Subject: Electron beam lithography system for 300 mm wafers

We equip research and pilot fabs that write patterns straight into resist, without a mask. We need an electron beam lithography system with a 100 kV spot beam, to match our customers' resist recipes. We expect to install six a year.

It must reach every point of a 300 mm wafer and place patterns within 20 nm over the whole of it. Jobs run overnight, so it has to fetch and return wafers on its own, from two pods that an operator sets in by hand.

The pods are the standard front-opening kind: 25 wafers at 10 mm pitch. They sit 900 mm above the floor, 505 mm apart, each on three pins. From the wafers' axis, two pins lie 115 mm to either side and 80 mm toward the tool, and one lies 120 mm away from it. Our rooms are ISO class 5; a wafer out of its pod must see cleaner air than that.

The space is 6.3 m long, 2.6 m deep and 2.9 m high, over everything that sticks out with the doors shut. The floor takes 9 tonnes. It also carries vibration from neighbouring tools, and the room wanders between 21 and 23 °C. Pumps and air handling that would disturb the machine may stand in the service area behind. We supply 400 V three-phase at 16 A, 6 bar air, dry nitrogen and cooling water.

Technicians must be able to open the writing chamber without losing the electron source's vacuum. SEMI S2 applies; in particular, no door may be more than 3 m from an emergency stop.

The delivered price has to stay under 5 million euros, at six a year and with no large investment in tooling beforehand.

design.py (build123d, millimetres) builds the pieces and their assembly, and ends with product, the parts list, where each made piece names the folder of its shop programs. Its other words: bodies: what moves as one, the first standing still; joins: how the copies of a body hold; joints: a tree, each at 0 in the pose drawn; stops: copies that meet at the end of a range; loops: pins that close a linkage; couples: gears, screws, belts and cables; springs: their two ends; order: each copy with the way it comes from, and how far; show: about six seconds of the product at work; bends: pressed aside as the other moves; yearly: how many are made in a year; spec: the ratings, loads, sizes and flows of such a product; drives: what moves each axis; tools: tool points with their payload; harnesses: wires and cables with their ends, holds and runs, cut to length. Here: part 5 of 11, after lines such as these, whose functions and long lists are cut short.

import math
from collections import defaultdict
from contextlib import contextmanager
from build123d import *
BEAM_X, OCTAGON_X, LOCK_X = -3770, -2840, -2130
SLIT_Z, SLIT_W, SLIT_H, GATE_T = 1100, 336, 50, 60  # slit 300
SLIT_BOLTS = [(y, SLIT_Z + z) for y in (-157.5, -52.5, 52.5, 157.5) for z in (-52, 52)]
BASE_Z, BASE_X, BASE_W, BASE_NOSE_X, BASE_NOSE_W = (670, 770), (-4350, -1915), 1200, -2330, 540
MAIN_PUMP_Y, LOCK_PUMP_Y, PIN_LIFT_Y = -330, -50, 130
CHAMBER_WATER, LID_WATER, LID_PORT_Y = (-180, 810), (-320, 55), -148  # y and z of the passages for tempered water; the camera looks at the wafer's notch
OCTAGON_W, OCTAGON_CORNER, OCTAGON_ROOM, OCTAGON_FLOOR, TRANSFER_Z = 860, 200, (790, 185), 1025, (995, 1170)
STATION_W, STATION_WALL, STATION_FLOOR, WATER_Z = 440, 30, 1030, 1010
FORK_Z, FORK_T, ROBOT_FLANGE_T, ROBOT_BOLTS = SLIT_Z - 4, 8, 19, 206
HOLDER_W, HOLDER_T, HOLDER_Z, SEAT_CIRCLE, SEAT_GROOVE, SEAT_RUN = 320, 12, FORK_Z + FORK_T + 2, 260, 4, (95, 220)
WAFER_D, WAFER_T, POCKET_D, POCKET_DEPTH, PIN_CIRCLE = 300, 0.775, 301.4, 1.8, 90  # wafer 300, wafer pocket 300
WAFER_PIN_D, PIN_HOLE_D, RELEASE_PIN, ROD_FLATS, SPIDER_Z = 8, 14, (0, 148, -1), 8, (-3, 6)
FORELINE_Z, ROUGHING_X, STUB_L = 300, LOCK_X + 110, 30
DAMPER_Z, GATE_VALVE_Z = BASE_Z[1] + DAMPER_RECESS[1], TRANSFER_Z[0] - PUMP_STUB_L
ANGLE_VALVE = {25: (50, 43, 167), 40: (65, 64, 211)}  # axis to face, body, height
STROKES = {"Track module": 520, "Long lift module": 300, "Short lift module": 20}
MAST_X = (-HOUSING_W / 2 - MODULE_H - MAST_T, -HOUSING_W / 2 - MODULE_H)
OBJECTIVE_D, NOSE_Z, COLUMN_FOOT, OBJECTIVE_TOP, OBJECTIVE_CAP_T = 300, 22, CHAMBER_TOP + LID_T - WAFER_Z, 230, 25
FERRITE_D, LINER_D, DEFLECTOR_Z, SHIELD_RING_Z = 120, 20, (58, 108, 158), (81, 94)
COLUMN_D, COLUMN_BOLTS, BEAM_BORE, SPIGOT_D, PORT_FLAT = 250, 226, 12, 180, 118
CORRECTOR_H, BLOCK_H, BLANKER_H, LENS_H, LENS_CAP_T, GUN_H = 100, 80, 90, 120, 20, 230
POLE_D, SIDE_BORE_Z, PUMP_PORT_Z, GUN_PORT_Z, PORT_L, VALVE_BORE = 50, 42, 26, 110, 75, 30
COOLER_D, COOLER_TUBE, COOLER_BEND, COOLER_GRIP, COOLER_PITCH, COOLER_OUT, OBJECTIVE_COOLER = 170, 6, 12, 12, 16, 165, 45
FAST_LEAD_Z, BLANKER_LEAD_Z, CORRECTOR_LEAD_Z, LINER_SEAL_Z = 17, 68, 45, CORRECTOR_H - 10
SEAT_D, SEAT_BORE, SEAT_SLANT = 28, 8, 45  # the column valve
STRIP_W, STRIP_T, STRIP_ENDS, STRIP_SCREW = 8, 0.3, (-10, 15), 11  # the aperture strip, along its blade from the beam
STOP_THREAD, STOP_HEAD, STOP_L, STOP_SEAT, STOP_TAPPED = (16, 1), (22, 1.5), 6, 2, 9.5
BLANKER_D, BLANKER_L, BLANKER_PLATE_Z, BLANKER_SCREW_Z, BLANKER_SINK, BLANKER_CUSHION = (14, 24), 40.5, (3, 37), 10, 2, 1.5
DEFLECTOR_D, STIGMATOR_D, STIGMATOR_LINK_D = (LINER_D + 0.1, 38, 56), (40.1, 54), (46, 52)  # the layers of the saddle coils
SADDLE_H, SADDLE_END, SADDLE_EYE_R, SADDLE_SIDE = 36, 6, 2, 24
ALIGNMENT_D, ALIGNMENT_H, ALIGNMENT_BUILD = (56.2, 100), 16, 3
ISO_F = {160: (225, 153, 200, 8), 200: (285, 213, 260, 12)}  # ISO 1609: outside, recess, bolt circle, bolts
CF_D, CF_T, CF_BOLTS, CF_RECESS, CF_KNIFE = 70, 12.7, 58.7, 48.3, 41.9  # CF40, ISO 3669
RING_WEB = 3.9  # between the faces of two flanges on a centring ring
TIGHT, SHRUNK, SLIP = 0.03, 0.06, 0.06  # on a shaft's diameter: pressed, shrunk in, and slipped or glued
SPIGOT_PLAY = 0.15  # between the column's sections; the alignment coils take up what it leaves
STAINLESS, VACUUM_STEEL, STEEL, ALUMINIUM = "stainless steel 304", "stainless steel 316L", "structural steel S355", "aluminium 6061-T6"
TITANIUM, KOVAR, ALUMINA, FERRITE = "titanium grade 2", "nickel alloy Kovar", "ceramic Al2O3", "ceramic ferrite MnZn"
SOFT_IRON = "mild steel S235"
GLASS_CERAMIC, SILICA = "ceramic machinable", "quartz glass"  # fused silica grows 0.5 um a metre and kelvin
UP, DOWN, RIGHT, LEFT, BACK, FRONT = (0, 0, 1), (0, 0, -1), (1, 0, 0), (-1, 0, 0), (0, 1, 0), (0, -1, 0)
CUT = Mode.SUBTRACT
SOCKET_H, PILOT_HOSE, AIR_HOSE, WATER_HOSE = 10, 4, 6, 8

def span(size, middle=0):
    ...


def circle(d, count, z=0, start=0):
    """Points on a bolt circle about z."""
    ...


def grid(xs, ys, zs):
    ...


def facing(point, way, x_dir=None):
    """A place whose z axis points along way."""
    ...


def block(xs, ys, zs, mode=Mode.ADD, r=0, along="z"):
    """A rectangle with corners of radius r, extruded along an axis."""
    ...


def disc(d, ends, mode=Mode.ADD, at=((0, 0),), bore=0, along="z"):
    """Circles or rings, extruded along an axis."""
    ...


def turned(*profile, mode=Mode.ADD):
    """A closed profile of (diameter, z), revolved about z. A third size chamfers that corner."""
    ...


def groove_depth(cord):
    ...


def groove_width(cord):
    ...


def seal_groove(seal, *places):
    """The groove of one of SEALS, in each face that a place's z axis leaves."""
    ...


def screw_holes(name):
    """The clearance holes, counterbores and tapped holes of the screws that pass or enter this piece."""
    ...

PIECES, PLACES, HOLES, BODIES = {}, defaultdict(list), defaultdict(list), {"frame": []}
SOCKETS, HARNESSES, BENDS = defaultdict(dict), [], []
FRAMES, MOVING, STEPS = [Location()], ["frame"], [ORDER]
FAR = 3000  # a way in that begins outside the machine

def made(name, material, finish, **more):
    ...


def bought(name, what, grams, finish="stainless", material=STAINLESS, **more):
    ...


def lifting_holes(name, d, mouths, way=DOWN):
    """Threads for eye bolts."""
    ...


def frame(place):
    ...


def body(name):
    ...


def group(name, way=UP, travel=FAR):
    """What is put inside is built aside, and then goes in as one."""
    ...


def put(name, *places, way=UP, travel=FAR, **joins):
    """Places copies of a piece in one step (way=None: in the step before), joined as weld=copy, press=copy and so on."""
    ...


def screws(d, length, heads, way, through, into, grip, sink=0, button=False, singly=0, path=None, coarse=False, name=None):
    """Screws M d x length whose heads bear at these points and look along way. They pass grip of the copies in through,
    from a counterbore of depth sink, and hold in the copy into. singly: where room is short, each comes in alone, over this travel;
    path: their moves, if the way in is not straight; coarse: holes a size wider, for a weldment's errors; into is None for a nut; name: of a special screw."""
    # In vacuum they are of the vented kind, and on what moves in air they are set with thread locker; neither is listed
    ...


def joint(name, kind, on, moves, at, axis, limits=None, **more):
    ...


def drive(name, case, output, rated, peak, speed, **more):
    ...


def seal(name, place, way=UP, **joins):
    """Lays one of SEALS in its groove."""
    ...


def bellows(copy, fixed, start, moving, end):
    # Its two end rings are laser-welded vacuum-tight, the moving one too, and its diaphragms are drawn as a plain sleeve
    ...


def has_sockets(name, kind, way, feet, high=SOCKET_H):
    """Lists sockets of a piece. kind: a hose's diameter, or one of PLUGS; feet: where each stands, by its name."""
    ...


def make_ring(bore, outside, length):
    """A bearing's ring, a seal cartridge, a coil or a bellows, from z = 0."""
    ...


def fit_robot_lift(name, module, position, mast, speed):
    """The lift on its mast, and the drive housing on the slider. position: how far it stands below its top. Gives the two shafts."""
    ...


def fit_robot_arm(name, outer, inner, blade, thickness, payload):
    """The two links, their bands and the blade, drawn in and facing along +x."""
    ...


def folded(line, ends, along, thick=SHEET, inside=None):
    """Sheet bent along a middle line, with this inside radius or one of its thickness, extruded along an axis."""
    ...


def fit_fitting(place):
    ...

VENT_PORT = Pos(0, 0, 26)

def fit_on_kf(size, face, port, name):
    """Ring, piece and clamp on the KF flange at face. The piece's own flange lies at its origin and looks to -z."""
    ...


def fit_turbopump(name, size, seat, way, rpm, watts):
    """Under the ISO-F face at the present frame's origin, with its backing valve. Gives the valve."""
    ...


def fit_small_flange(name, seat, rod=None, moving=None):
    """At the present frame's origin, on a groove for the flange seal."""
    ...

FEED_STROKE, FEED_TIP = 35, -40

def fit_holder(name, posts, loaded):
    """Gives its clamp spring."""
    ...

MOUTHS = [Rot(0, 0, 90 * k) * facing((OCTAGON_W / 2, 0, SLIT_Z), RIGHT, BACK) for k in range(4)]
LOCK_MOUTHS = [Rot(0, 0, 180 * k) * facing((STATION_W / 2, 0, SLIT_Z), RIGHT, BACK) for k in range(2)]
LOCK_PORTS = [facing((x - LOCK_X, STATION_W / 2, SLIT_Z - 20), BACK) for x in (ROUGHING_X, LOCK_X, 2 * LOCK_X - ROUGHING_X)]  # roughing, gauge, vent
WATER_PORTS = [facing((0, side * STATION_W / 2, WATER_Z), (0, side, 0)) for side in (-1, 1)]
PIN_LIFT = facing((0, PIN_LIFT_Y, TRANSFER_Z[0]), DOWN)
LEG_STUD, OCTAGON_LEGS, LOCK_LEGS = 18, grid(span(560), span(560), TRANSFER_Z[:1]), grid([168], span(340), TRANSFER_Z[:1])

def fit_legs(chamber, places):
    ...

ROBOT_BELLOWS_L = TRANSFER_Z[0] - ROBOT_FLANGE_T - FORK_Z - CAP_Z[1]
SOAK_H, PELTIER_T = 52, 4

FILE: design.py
@made("Soak box half", "copper", "black ceramic")
def make_soak_box_half():
    """Its sprayed coat of black titania has an emissivity of 0.85."""
    with BuildPart() as part:
        folded([(-178.5, SOAK_H), (-178.5, 1.5), (178.5, 1.5), (178.5, SOAK_H)], span(350), "x", 3)
        disc(20, (0, 3), CUT, circle(SEAT_CIRCLE, 3))
    return part.part


@bought("Peltier element", "Peltier element 62 x 62, 24 V 60 W", 55, "white ceramic", "ceramic")
def make_peltier_element():
    with BuildPart() as part:
        block(span(62), span(62), (0, PELTIER_T))
    return part.part


has_sockets("Peltier element", "lead", RIGHT, {"in": (31, 20, PELTIER_T / 2)}, 0)


@bought("Temperature sensor", "surface thermometer Pt100 class AA, 20 x 8, with PTFE leads, for vacuum", 2, "white ceramic", "ceramic")
def make_temperature_sensor():
    with BuildPart() as part:
        block(span(8), span(20), (0, 1), r=1)
        block(span(4), (-10, 4), (1, 4), r=1)
    return part.part


has_sockets("Temperature sensor", "lead", FRONT, {"in": (0, -10, 2.5)}, 0)


def fit_station_lid(name, station):
    seal("Station lid seal", Pos(0, 0, TRANSFER_Z[1]))
    lid = put(name, (0, 0, TRANSFER_Z[1]))
    screws(8, 35, grid(span(412), span(412), [TRANSFER_Z[1] + 20]), UP, lid, station, 20)
    return lid


def fit_slit_valve(name, x, way):
    valve = put("Slit valve", (x, 0, SLIT_Z), way=way)
    with body(name):
        gate = put("Slit gate", (x, 0, SLIT_Z), way=None)
    joint(name, "slide", "frame", name, (x, 0, SLIT_Z), DOWN, (0, 60))
    drive(name, valve, gate, 600, 600, 60)
    return valve

def fit_lock():
    """About the lock's middle. Gives inner slit valve, backing valve and roughing valve."""
    lock = put("Load lock")
    stubs = put("Lock stub", *[port * Pos(0, 0, STUB_L) for port in LOCK_PORTS], way=BACK, weld=lock)
    pump_stub = put("Pump stub", (0, LOCK_PUMP_Y, TRANSFER_Z[0]), way=DOWN, weld=lock)
    fit_legs(lock, LOCK_LEGS)
    slit_valves = []
    for name, side, mouth in (("outer gate", 1, LOCK_MOUTHS[0]), ("inner gate", -1, LOCK_MOUTHS[1])):
        seal("Slit seal", mouth, (side, 0, 0))
        slit_valves.append(fit_slit_valve(name, side * (STATION_W + GATE_T) / 2, (side, 0, 0)))
        screws(8, 45, [(side * (STATION_W / 2 - STATION_WALL), y, z) for y, z in SLIT_BOLTS], (-side, 0, 0), lock, slit_valves[-1], STATION_WALL)
    with frame(Pos(0, LOCK_PUMP_Y, GATE_VALVE_Z - RING_WEB)):
        put("ISO160 ring", way=DOWN)
        valve = put("Gate valve", way=DOWN)
        with body("pump gate"):
            gate = put("Gate valve gate", way=None)
        joint("pump gate", "slide", "frame", "pump gate", (0, 0, -35), FRONT, (0, 161))
        drive("pump gate", valve, gate, 1100, 1100, 100)
        screws(10, 35, circle(ISO_F[160][2], 8, 16 + RING_WEB, 22.5), UP, pump_stub, valve, 16 + RING_WEB, singly=37)
    with frame(PIN_LIFT):
        unit, rod = fit_small_flange("Air feedthrough", lock, "Air feedthrough rod", "wafer pins")
    with frame(Pos(0, LOCK_PUMP_Y, GATE_VALVE_Z - RING_WEB - 70)):
        backing = fit_turbopump("Lock", 160, valve, DOWN, 49200, 420)
    with body("wafer pins"), frame(Pos(0, 0, TRANSFER_Z[0] - FEED_TIP)):
        with group("wafer pins"):
            spider = put("Pin spider")
            release = put("Wafer pin", *circle(PIN_CIRCLE, 3), RELEASE_PIN, glue=spider)[-1]
        screws(6, 16, [(0, PIN_LIFT_Y, 6)], UP, spider, rod, 6)
        joint("wafer pins", "slide", "frame", "wafer pins", (0, PIN_LIFT_Y, -60), UP, (0, FEED_STROKE))
        drive("wafer pins", unit, rod, 400, 400, 20)
    BENDS.append([fit_holder("lock holder", put("Station post", *circle(SEAT_CIRCLE, 3, STATION_FLOOR), glue=lock), False), release])
    fit_station_lid("Lock lid", lock)
    fittings = [fit_on_kf(25, port * Pos(0, 0, STUB_L), stub, name) for port, stub, name in zip(LOCK_PORTS, stubs, ("KF25 valve", "Vacuum gauge", "KF25 valve"))]
    reach = ANGLE_VALVE[25][0]
    inlet = LOCK_PORTS[2] * facing((-reach, 0, STUB_L + RING_WEB + reach), LEFT)
    fit_on_kf(25, inlet, fittings[2], "Vent adapter")
    fit_fitting(inlet * Pos(0, 0, RING_WEB) * VENT_PORT)
    return slit_valves[1], backing, fittings[0]


@made("Pin spider", ALUMINIUM, "aluminium")
def make_pin_spider():
    with BuildPart() as part:
        disc(PIN_CIRCLE + 20, SPIDER_Z, bore=PIN_CIRCLE - 20)
        block(span(24), (PIN_CIRCLE / 2 - 5, RELEASE_PIN[1] + 10), SPIDER_Z, r=4)
        fillet(part.edges().filter_by(Axis.Z).sort_by_distance((0, PIN_CIRCLE / 2 + 10, 3))[:2], 10)
        block(span(24), span(ROD_FLATS + 0.12, PIN_LIFT_Y), (SPIDER_Z[0], 0), CUT)  # keys it on the rod's flats
        block(span(24), (RELEASE_PIN[1] - 6, RELEASE_PIN[1] + 10), (SPIDER_Z[1] + RELEASE_PIN[2], SPIDER_Z[1]), CUT)  # the fourth pin stays under the wafer
        disc(6, SPIDER_Z, CUT, [*circle(PIN_CIRCLE, 3), RELEASE_PIN])
        screw_holes("Pin spider")
    return part.part


@made("Wafer pin", "PEEK ESD", "black plastic")
def make_wafer_pin():
    with BuildPart() as part:
        turned((0, -2), (6 - SLIP, -2, 0.5), (6 - SLIP, 6), (WAFER_PIN_D, 6), (WAFER_PIN_D, 54), (3, 58), (0, 58))
    return part.part


def fit_transfer(base, chamber):
    """Gives the lock's backing and roughing valves."""
    wall, wall_t = [(OCTAGON_ROOM[0] / 2, y, z) for y, z in SLIT_BOLTS], (OCTAGON_W - OCTAGON_ROOM[0]) / 2
    corners = wall[:2] + wall[-2:]
    with frame(Pos(OCTAGON_X, 0, 0)):
        with group("octagon", [(5, 0, 0), (0, 0, FAR)]):
            shell = put("Octagon")
            fit_legs(shell, OCTAGON_LEGS)
            for mouth in MOUTHS:
                with frame(mouth):
                    seal("Slit seal", Location())
            with group("vacuum robot", DOWN):
                under = TRANSFER_Z[0] - ROBOT_FLANGE_T
                flange = put("Robot flange", (0, 0, TRANSFER_Z[0]))
                folds = put("Robot bellows", (0, 0, under - ROBOT_BELLOWS_L), way=DOWN, weld=flange)
                bellows(folds, "frame", (0, 0, under), "vacuum robot housing", (0, 0, under - ROBOT_BELLOWS_L))
                with group("vacuum robot lift", DOWN):
                    hanger = put("Robot hanger", (0, 0, under))
                    with frame(Pos(0, 0, FORK_Z)):
                        shafts = fit_robot_lift("vacuum robot", "Short lift module", STROKES["Short lift module"], hanger, 20)
                screws(10, 35, grid([sum(MAST_X) / 2], span(100), [under + 8]), UP, flange, hanger, 8, ROBOT_FLANGE_T - 8)
                seal("Large flange seal", Pos(0, 0, TRANSFER_Z[0]))
            screws(8, 35, grid(span(ROBOT_BOLTS), span(ROBOT_BOLTS), [under]), DOWN, flange, shell, ROBOT_FLANGE_T)
        screws(8, 50, [(-x, y, z) for x, y, z in corners], RIGHT, shell, chamber, wall_t)
        for turn, name in ((-90, "alignment chamber"), (90, "soak chamber")):
            with frame(Rot(0, 0, turn)):
                with frame(Pos((OCTAGON_W + STATION_W) / 2, 0, 0)), group(name, RIGHT):
                    station = put("Side chamber")
                    put("Station post", *circle(SEAT_CIRCLE, 3, STATION_FLOOR), glue=station)
                    for port in WATER_PORTS:
                        fit_fitting(port)
                    if turn > 0:
                        cooler = put("Peltier element", (0, 0, STATION_FLOOR), glue=station)
                        with group("soak box"), frame(Pos(0, 0, STATION_FLOOR + PELTIER_T)):
                            roof = put("Soak box half", Pos(0, 0, 2 * SOAK_H) * Rot(180, 0, 0), solder=put("Soak box half", glue=cooler))
                            put("Temperature sensor", (0, LID_PORT_Y + 80, 2 * SOAK_H), glue=roof)
                    lid = fit_station_lid("Side chamber lid", station)
                    with frame(Pos(0, LID_PORT_Y, TRANSFER_Z[1] + 20)):
                        fit_small_flange("Signal feedthrough" if turn > 0 else "Alignment camera", lid)
                    if turn > 0:
                        lay_soak_leads(lid)
                screws(8, 50, corners, LEFT, shell, station, wall_t)
    with frame(Pos(LOCK_X, 0, 0)), group("load lock", [(3, 0, 0), (0, 0, FAR)]):
        inner_valve, backing, roughing = fit_lock()
    for k, place in enumerate(PLACES["Chamber leg"], 1):
        x, y, _ = (FRAMES[-1].inverse() * place).position
        screws(16, 130, [(x, y, BASE_Z[0])], DOWN, base, f"Chamber leg-{k}", BASE_Z[1] - BASE_Z[0])
    with frame(Pos(OCTAGON_X, 0, 0)):
        screws(8, 50, wall, LEFT, shell, inner_valve, wall_t)
        with frame(Pos(0, 0, FORK_Z)):
            fit_robot_arm("vacuum robot", *shafts, "Holder fork", FORK_T, 4.5)
        seal("Octagon lid seal", Pos(0, 0, TRANSFER_Z[1]))
        top = TRANSFER_Z[1] + 30
        screws(8, 45, circle(908, 4, top, 45), UP, put("Octagon lid", (0, 0, TRANSFER_Z[1])), shell, 30)
    return backing, roughing


# ---------------------------------------------------------------- Column


def spigot():
    disc(SPIGOT_D - SPIGOT_PLAY, (-3, 0), bore=SPIGOT_D - 20)


def spigot_seat(top):
    disc(SPIGOT_D, (top - 3.5, top), CUT, bore=SPIGOT_D - 22)


def knife_edge(recess, tip, z, way=1):
    """The part of a CF flange's profile from the face at z inward; the face looks along way * z."""
    root = z - way * (0.65 + (recess - 1 - tip) / 2 * math.tan(math.radians(20)))
    return [(recess, z), (recess, root), (recess - 1, root), (tip, z - way * 0.65), (tip - 0.6, z - way * 1.2)]


def cooler_slot(top, turn=0):
    """In a yoke's rim, for the cooling ring's ends and the coil's leads."""
    with BuildPart() as slot:
        block((-OBJECTIVE_D, -COOLER_D / 2), span(COOLER_PITCH + 10), (top - 10, top))
    add(Rot(0, 0, turn) * slot.part, mode=CUT)


COOLER_REACH = math.hypot(COOLER_D / 2 + COOLER_BEND, COOLER_GRIP)  # from the axis to the middles of its two small bends
COOLER_TAIL = COOLER_OUT - math.sqrt(COOLER_REACH**2 - (COOLER_PITCH / 2 + COOLER_BEND) ** 2)
COOLER_ANGLE = math.degrees(math.asin((COOLER_PITCH / 2 + COOLER_BEND) / COOLER_REACH) + math.asin(COOLER_GRIP / COOLER_REACH))


@made("Cooling ring", "copper", "copper")
def make_cooling_ring():
    """It lies on a lens coil, and its ends look to -x. Each hose ends in a compression union 8 to 6, whose olive bites the tube"""
    start = Vector(-COOLER_OUT, COOLER_PITCH / 2)
    with BuildPart() as part:
        with BuildLine() as path:
            run, small = Line(start, start + Vector(COOLER_TAIL, 0)), (COOLER_BEND, 90 - COOLER_ANGLE)
            for radius, angle, straight in ((*small, COOLER_GRIP), (COOLER_D / 2, 2 * COOLER_ANGLE - 360, COOLER_GRIP), (*small, COOLER_TAIL)):
                arc = JernArc(run @ 1, run % 1, radius, angle)
                run = Line(arc @ 1, arc @ 1 + (arc % 1) * straight)
        with BuildSketch(Plane(start, z_dir=RIGHT)):
            Circle(COOLER_TUBE / 2)
            Circle(COOLER_TUBE / 2 - 1, mode=CUT)
        sweep(path=path.line)
    return part.part


has_sockets("Cooling ring", WATER_HOSE, LEFT, dict(zip(("in", "out"), grid([-COOLER_OUT], span(COOLER_PITCH), [0]))), 0)
lifting_holes("Objective yoke", 10, circle(364, 3, COLUMN_FOOT + 30, 30))


@made("Objective yoke", SOFT_IRON, "nickel")
def make_objective_yoke():
    d, foot = OBJECTIVE_D - SPIGOT_PLAY, COLUMN_FOOT
    outside = [(LINER_D + 0.1, NOSE_Z), (120, NOSE_Z), (d, 62), (d, foot), (400, foot), (400, foot + 30), (d, foot + 30), (d, OBJECTIVE_TOP)]
    inside = [(250, OBJECTIVE_TOP), (250, 80), (190, 66), (128, 66), (128, 53), (124.1, 53), (124.1, 50), (114, 50), (60, 32), (LINER_D + 0.1, 32)]
    with BuildPart() as part:
        turned(*outside, *inside)
        cooler_slot(OBJECTIVE_TOP, OBJECTIVE_COOLER)
        screw_holes("Objective yoke")
    return part.part


@made("Objective cap", SOFT_IRON, "nickel")
def make_objective_cap():
    with BuildPart() as part:
        turned((90, 0), (128, 0), (128, -120), (160, -120), (160, -3), (250 - SPIGOT_PLAY, -3), (250 - SPIGOT_PLAY, 0), (OBJECTIVE_D, 0), (OBJECTIVE_D, OBJECTIVE_CAP_T), (90, OBJECTIVE_CAP_T))
        spigot_seat(OBJECTIVE_CAP_T)
        screw_holes("Objective cap")
    return part.part


@made("Objective coil", "copper winding", "copper")
def make_objective_coil():
    return make_ring(160.2, 240, 135 - COOLER_TUBE)


@made("Upper ferrite pole", FERRITE, "dark grey ceramic")
def make_upper_ferrite_pole():
    with BuildPart() as part:
        turned((100, 110), (FERRITE_D, 110), (FERRITE_D, 225), (70, 225), (70, 217), (100, 217))
    return part.part


@made("Lower ferrite pole", FERRITE, "dark grey ceramic")
def make_lower_ferrite_pole():
    with BuildPart() as part:
        turned((26, 34), (58, 34), (110, 54), (FERRITE_D, 54), (FERRITE_D, 66), (92, 66), (26, 39))
    return part.part


@made("Ferrite shield ring", FERRITE, "dark grey ceramic")
def make_ferrite_shield_ring():
    return make_ring(100, FERRITE_D, 3)


@made("Ferrite sleeve", TITANIUM, "titanium")
def make_ferrite_sleeve():
    bore = FERRITE_D + 0.1
    with BuildPart() as part:
        turned((bore, 60), (124, 60), (124, 116), (bore, 116), (bore, SHIELD_RING_Z[1]), (116, SHIELD_RING_Z[1]), (116, SHIELD_RING_Z[0] + 3), (bore, SHIELD_RING_Z[0] + 3))
    return part.part


@made("Pole flexure", TITANIUM, "titanium")
def make_pole_flexure():
    with BuildPart() as part:
        turned((117, 50), (124, 50), (124, 58), (FERRITE_D + 0.1, 58), (FERRITE_D + 0.1, 54), (117, 54))
    return part.part


@made("Liner tube", ALUMINA, "white ceramic")
def make_liner_tube():
    """Its bore is metallised, so that it takes no charge."""
    return make_ring(14, LINER_D, OBJECTIVE_TOP + OBJECTIVE_CAP_T + CORRECTOR_H - 2 - NOSE_Z)


def sector(bore, outside, zs, angle, r):
    """So many degrees of a ring, about +x, with its corners rounded as seen from the axis."""
    with BuildPart(mode=Mode.PRIVATE) as part:
        with BuildSketch(Plane.XZ.rotated((0, 0, -angle / 2))):
            with Locations(((bore + outside) / 4, sum(zs) / 2)):
                Rectangle((outside - bore) / 2, zs[1] - zs[0])
        revolve(axis=Axis.Z, revolution_arc=angle)
        fillet(part.edges().filter_by(GeomType.LINE).filter_by(Axis.Z, reverse=True), r)
    return part.part


def saddles(bore, outside, count, turn=0):
    """One layer of saddle coils: two deflect the beam, four make it round. Their sides lie two thirds of the pitch apart, which cancels the next harmonic."""
    pitch = 360 / count
    with BuildPart(mode=Mode.PRIVATE) as saddle:
        add(sector(bore, outside, (0, SADDLE_H), 2 * pitch / 3 + SADDLE_SIDE, 2 * SADDLE_EYE_R))
        add(sector(bore - 2, outside + 2, (SADDLE_END, SADDLE_H - SADDLE_END), 2 * pitch / 3 - SADDLE_SIDE, SADDLE_EYE_R), mode=CUT)
    add([Rot(0, 0, turn + k * pitch) * saddle.part for k in range(count)])


@made("Deflection coil", "copper winding", "copper")
def make_deflection_coil():
    with BuildPart() as part:
        saddles(*DEFLECTOR_D[:2], 2)  # the x pair, and over it the y pair
        saddles(*DEFLECTOR_D[1:], 2, 90)
    return part.part


@made("Focus coil", "copper winding", "copper")
def make_focus_coil():
    return make_ring(LINER_D + 0.1, 40, 60)


@made("Stigmator coil", "copper winding", "copper")
def make_stigmator_coil():
    with BuildPart() as part:
        saddles(*STIGMATOR_D, 4)
        for z in span(SADDLE_H - SADDLE_END, SADDLE_H / 2):
            disc(STIGMATOR_LINK_D[1], span(SADDLE_END - 1, z), bore=STIGMATOR_LINK_D[0])  # the wires from one coil to the next
    return part.part


@made("Corrector housing", VACUUM_STEEL, "stainless")
def make_corrector_housing():
    with BuildPart() as part:
        turned((150, 0), (OBJECTIVE_D, 0), (OBJECTIVE_D, 15), (COLUMN_D, 15), (COLUMN_D, CORRECTOR_H), (LINER_D + 0.1, CORRECTOR_H), (LINER_D + 0.1, CORRECTOR_H - 20), (150, CORRECTOR_H - 20))
        spigot()
        spigot_seat(CORRECTOR_H)
        disc(16, (70, COLUMN_D / 2), CUT, [(CORRECTOR_LEAD_Z, 0)], along="y")  # for the coils' leads
        disc(LINER_D + 2 * groove_depth(2), span(groove_width(2), LINER_SEAL_Z), CUT)  # the liner slides in an O-ring as the metal round it grows
        seal_groove("Column seal", Pos(0, 0, CORRECTOR_H))
        screw_holes("Corrector housing")
    return part.part


@bought("Backscatter detector", "annular silicon backscatter detector on a titanium carrier, four segments, 15 V", 150, "titanium", "titanium")
def make_backscatter_detector():
    with BuildPart() as part:
        disc(110, (0, 4), bore=8)
        screw_holes("Backscatter detector")
    return part.part


has_sockets("Backscatter detector", "lead", LEFT, {"in": (-55, 0, 2)}, 0)


@made("Shield plate", TITANIUM, "titanium")
def make_shield_plate():
    with BuildPart() as part:
        disc(160, (0, 2), bore=30)
        screw_holes("Shield plate")
    return part.part


def column_block(height):
    """A plain section with a flat for a port toward +x."""
    disc(COLUMN_D, (0, height), bore=BEAM_BORE)
    spigot()
    spigot_seat(height)
    block((PORT_FLAT, COLUMN_D), span(COLUMN_D), (0, height), CUT)


SIDE_PORT = facing((PORT_FLAT, 0, SIDE_BORE_Z), RIGHT)


def lead_port(z):
    """From the beam's bore toward -x, with the seat of a feedthrough."""
    disc(16, (-COLUMN_D / 2, 0), CUT, [(0, z)], along="x")
    disc(22, (-COLUMN_D / 2, -PORT_FLAT), CUT, [(0, z)], along="x")


@bought("Electrode feedthrough", "weld-in vacuum feedthrough, nine pins with beaded leads and spring tips, 500 V", 85)
def make_electrode_feedthrough():
    with BuildPart() as part:
        turned((0, 12.1), (8, 12.1), (8, PORT_FLAT), (22, PORT_FLAT), (22, PORT_FLAT + 25), (0, PORT_FLAT + 25))
    return part.part


has_sockets("Electrode feedthrough", "push-pull 12", UP, {"in": (0, 0, PORT_FLAT + 25)}, 0)


@made("Aperture block", VACUUM_STEEL, "stainless")
def make_aperture_block():
    with BuildPart() as part:
        column_block(BLOCK_H)
        disc(22, (-20, PORT_FLAT), CUT, [(0, SIDE_BORE_Z)], along="x")
        disc(24.1, (0, 28), CUT)
        disc(110, (BLOCK_H - 18, BLOCK_H), CUT, bore=56)
        disc(8, (50, COLUMN_D / 2), CUT, [(BLOCK_H - 12, 0)], along="y")  # for the coil's leads
        lead_port(FAST_LEAD_Z)
        seal_groove("Column seal", Pos(0, 0, BLOCK_H))
        seal_groove("Flange seal", SIDE_PORT)
        screw_holes("Aperture block")
    return part.part


@made("Blanker block", VACUUM_STEEL, "stainless")
def make_blanker_block():
    with BuildPart() as part:
        column_block(BLANKER_H)
        disc(32, (-10, PORT_FLAT), CUT, [(0, PUMP_PORT_Z)], along="x")
        disc(38, (PORT_FLAT - 10, PORT_FLAT), CUT, [(0, PUMP_PORT_Z)], along="x")
        disc(BLANKER_D[1] + 0.1, (BLANKER_H - BLANKER_L - BLANKER_CUSHION, BLANKER_H), CUT)
        for d, depth in ((STOP_HEAD[0] + 0.1, STOP_SEAT), (STOP_THREAD[0], STOP_TAPPED), (STOP_THREAD[0] - STOP_THREAD[1], STOP_TAPPED + 3)):
            disc(d, (0, depth), CUT)  # the stop aperture's seat and thread
        lead_port(BLANKER_LEAD_Z)
        seal_groove("Column seal", Pos(0, 0, BLANKER_H))
        screw_holes("Blanker block")
    return part.part


@made("Valve block", VACUUM_STEEL, "stainless")
def make_valve_block():
    with BuildPart() as part:
        column_block(BLOCK_H)
        disc(VALVE_BORE, (-20, PORT_FLAT), CUT, [(0, SIDE_BORE_Z)], along="x")
        disc(SEAT_D, (SIDE_BORE_Z, BLOCK_H), CUT)
        disc(SEAT_D + 4, (BLOCK_H - 6, BLOCK_H), CUT)
        edge = knife_edge(CF_RECESS, CF_KNIFE, BLOCK_H)  # CF40: the knives bite 0.35 a side as the gun's foot is drawn down onto the block's face
        turned((0, BLOCK_H), *edge, (0, edge[-1][1]), mode=CUT)
        disc(110, (0, 18), CUT, bore=56)
        disc(8, (50, COLUMN_D / 2), CUT, [(12, 0)], along="y")  # for the coil's leads
        seal_groove("Flange seal", SIDE_PORT)
        screw_holes("Valve block")
    return part.part


CORE_D, CORE_H = (ALIGNMENT_D[0] + 2 * ALIGNMENT_BUILD, ALIGNMENT_D[1] - 2 * ALIGNMENT_BUILD), ALIGNMENT_H - 2 * ALIGNMENT_BUILD


@made("Alignment core", FERRITE, "dark grey ceramic")
def make_alignment_core():
    return make_ring(*CORE_D, CORE_H)


@made("Alignment coil", "copper winding", "copper")
def make_alignment_coil():
    """A toroid in four quarters. Opposite ones are wound against each other, so that their flux crosses the bore: one pair for x, one for y."""
    with BuildPart() as part:
        disc(ALIGNMENT_D[1], (0, ALIGNMENT_H), bore=ALIGNMENT_D[0])
        fillet(part.edges().filter_by(GeomType.CIRCLE), ALIGNMENT_BUILD)
        disc(CORE_D[1], span(CORE_H, ALIGNMENT_H / 2), CUT, bore=CORE_D[0])
        with Locations((0, 0, ALIGNMENT_H)), PolarLocations(ALIGNMENT_D[1] / 2, 4, 45):
            Box(ALIGNMENT_D[1] / 2, 4, 2 * ALIGNMENT_BUILD + 1, mode=CUT)  # where the quarters meet
    return part.part


def fit_alignment_coil(name, z, way, section):
    with group(f"{name} alignment coil", way):
        core = put("Alignment core", (0, 0, z + ALIGNMENT_BUILD))
        put("Alignment coil", (0, 0, z), way="wound", glue=[core, section])


has_sockets("Alignment coil", "solder", BACK, {"lower": (0, 50, 6), "upper": (0, 50, 10)}, 0)
has_sockets("Lens coil", "solder", LEFT, {"in": (-95, 0, 73)}, 0)
has_sockets("Objective coil", "solder", LEFT, {"in": (-120, 0, 131)}, 0)
has_sockets("Stigmator coil", "solder", BACK, {"lower": (0, STIGMATOR_D[1] / 2, SADDLE_H - SADDLE_END / 2)}, 0)
has_sockets("Stigmator coil", "solder", circle(2, 8)[1], {"upper": circle(STIGMATOR_LINK_D[1], 8, SADDLE_END / 2)[1]}, 0)
has_sockets("Focus coil", "solder", BACK, {"in": (0, 20, 30)}, 0)
has_sockets("Deflection coil", "solder", UP, {"in": (0, 22, SADDLE_H)}, 0)
has_sockets("Deflection coil", "lead", FRONT, dict(zip(("below", "above"), grid([0], [-DEFLECTOR_D[2] / 2], span(SADDLE_H - SADDLE_END, SADDLE_H / 2)))), 0)


@made("Fast deflector", GLASS_CERAMIC, "gold")
def make_fast_deflector():
    with BuildPart() as part:
        disc(24, (0, 26), bore=8)
        disc(3, (0, 26), CUT, circle(10.4, 8))  # these part the metallised bore into eight electrodes
    return part.part


APERTURE_REACH, VALVE_REACH = PORT_FLAT + 12, PORT_FLAT + 12 - FEED_STROKE
VALVE_COLLAR, WEDGE_D, BLADE_VENT = (28 - VALVE_REACH, FEED_TIP), VALVE_BORE - 1, (11.8, 0)
VALVE_FACE = Pos(0, 0, SIDE_BORE_Z) * Rot(0, 180 - SEAT_SLANT, 0)
BLADE_FACE = Pos(0, 0, FEED_STROKE - PORT_FLAT) * Rot(0, 90 + SEAT_SLANT, 0)
BLADE_STUD = [(4.5, FEED_TIP), (4.5, FEED_TIP + 2), (6, FEED_TIP + 2), (6, FEED_TIP + 12, 0.6), (0, FEED_TIP + 12)]


def feedthrough_blade(reach, thick):
    """Screws into a feedthrough's rod, and ends in a flat blade across the beam; its shoulder is faced until the blade lies level when tight."""
    turned((0, -reach), (18, -reach), (18, FEED_TIP), *BLADE_STUD)
    for side in (-1, 1):
        block((side * thick / 2, side * 10), span(20), (-reach, 30 - reach), CUT)


@made("Aperture blade", TITANIUM, "titanium")
def make_aperture_blade():
    with BuildPart() as part:
        feedthrough_blade(APERTURE_REACH, 3)
        block((1.5 - STRIP_T, 1.5), span(STRIP_W + 0.2), (-APERTURE_REACH - 5, STRIP_ENDS[1] + 0.5 - PORT_FLAT), CUT, 3.2, "x")  # the strip's bed
        disc(3, span(3), CUT, [(0, z - PORT_FLAT) for z in (-5, 0, 5)], along="x")
        screw_holes("Aperture blade")
    return part.part
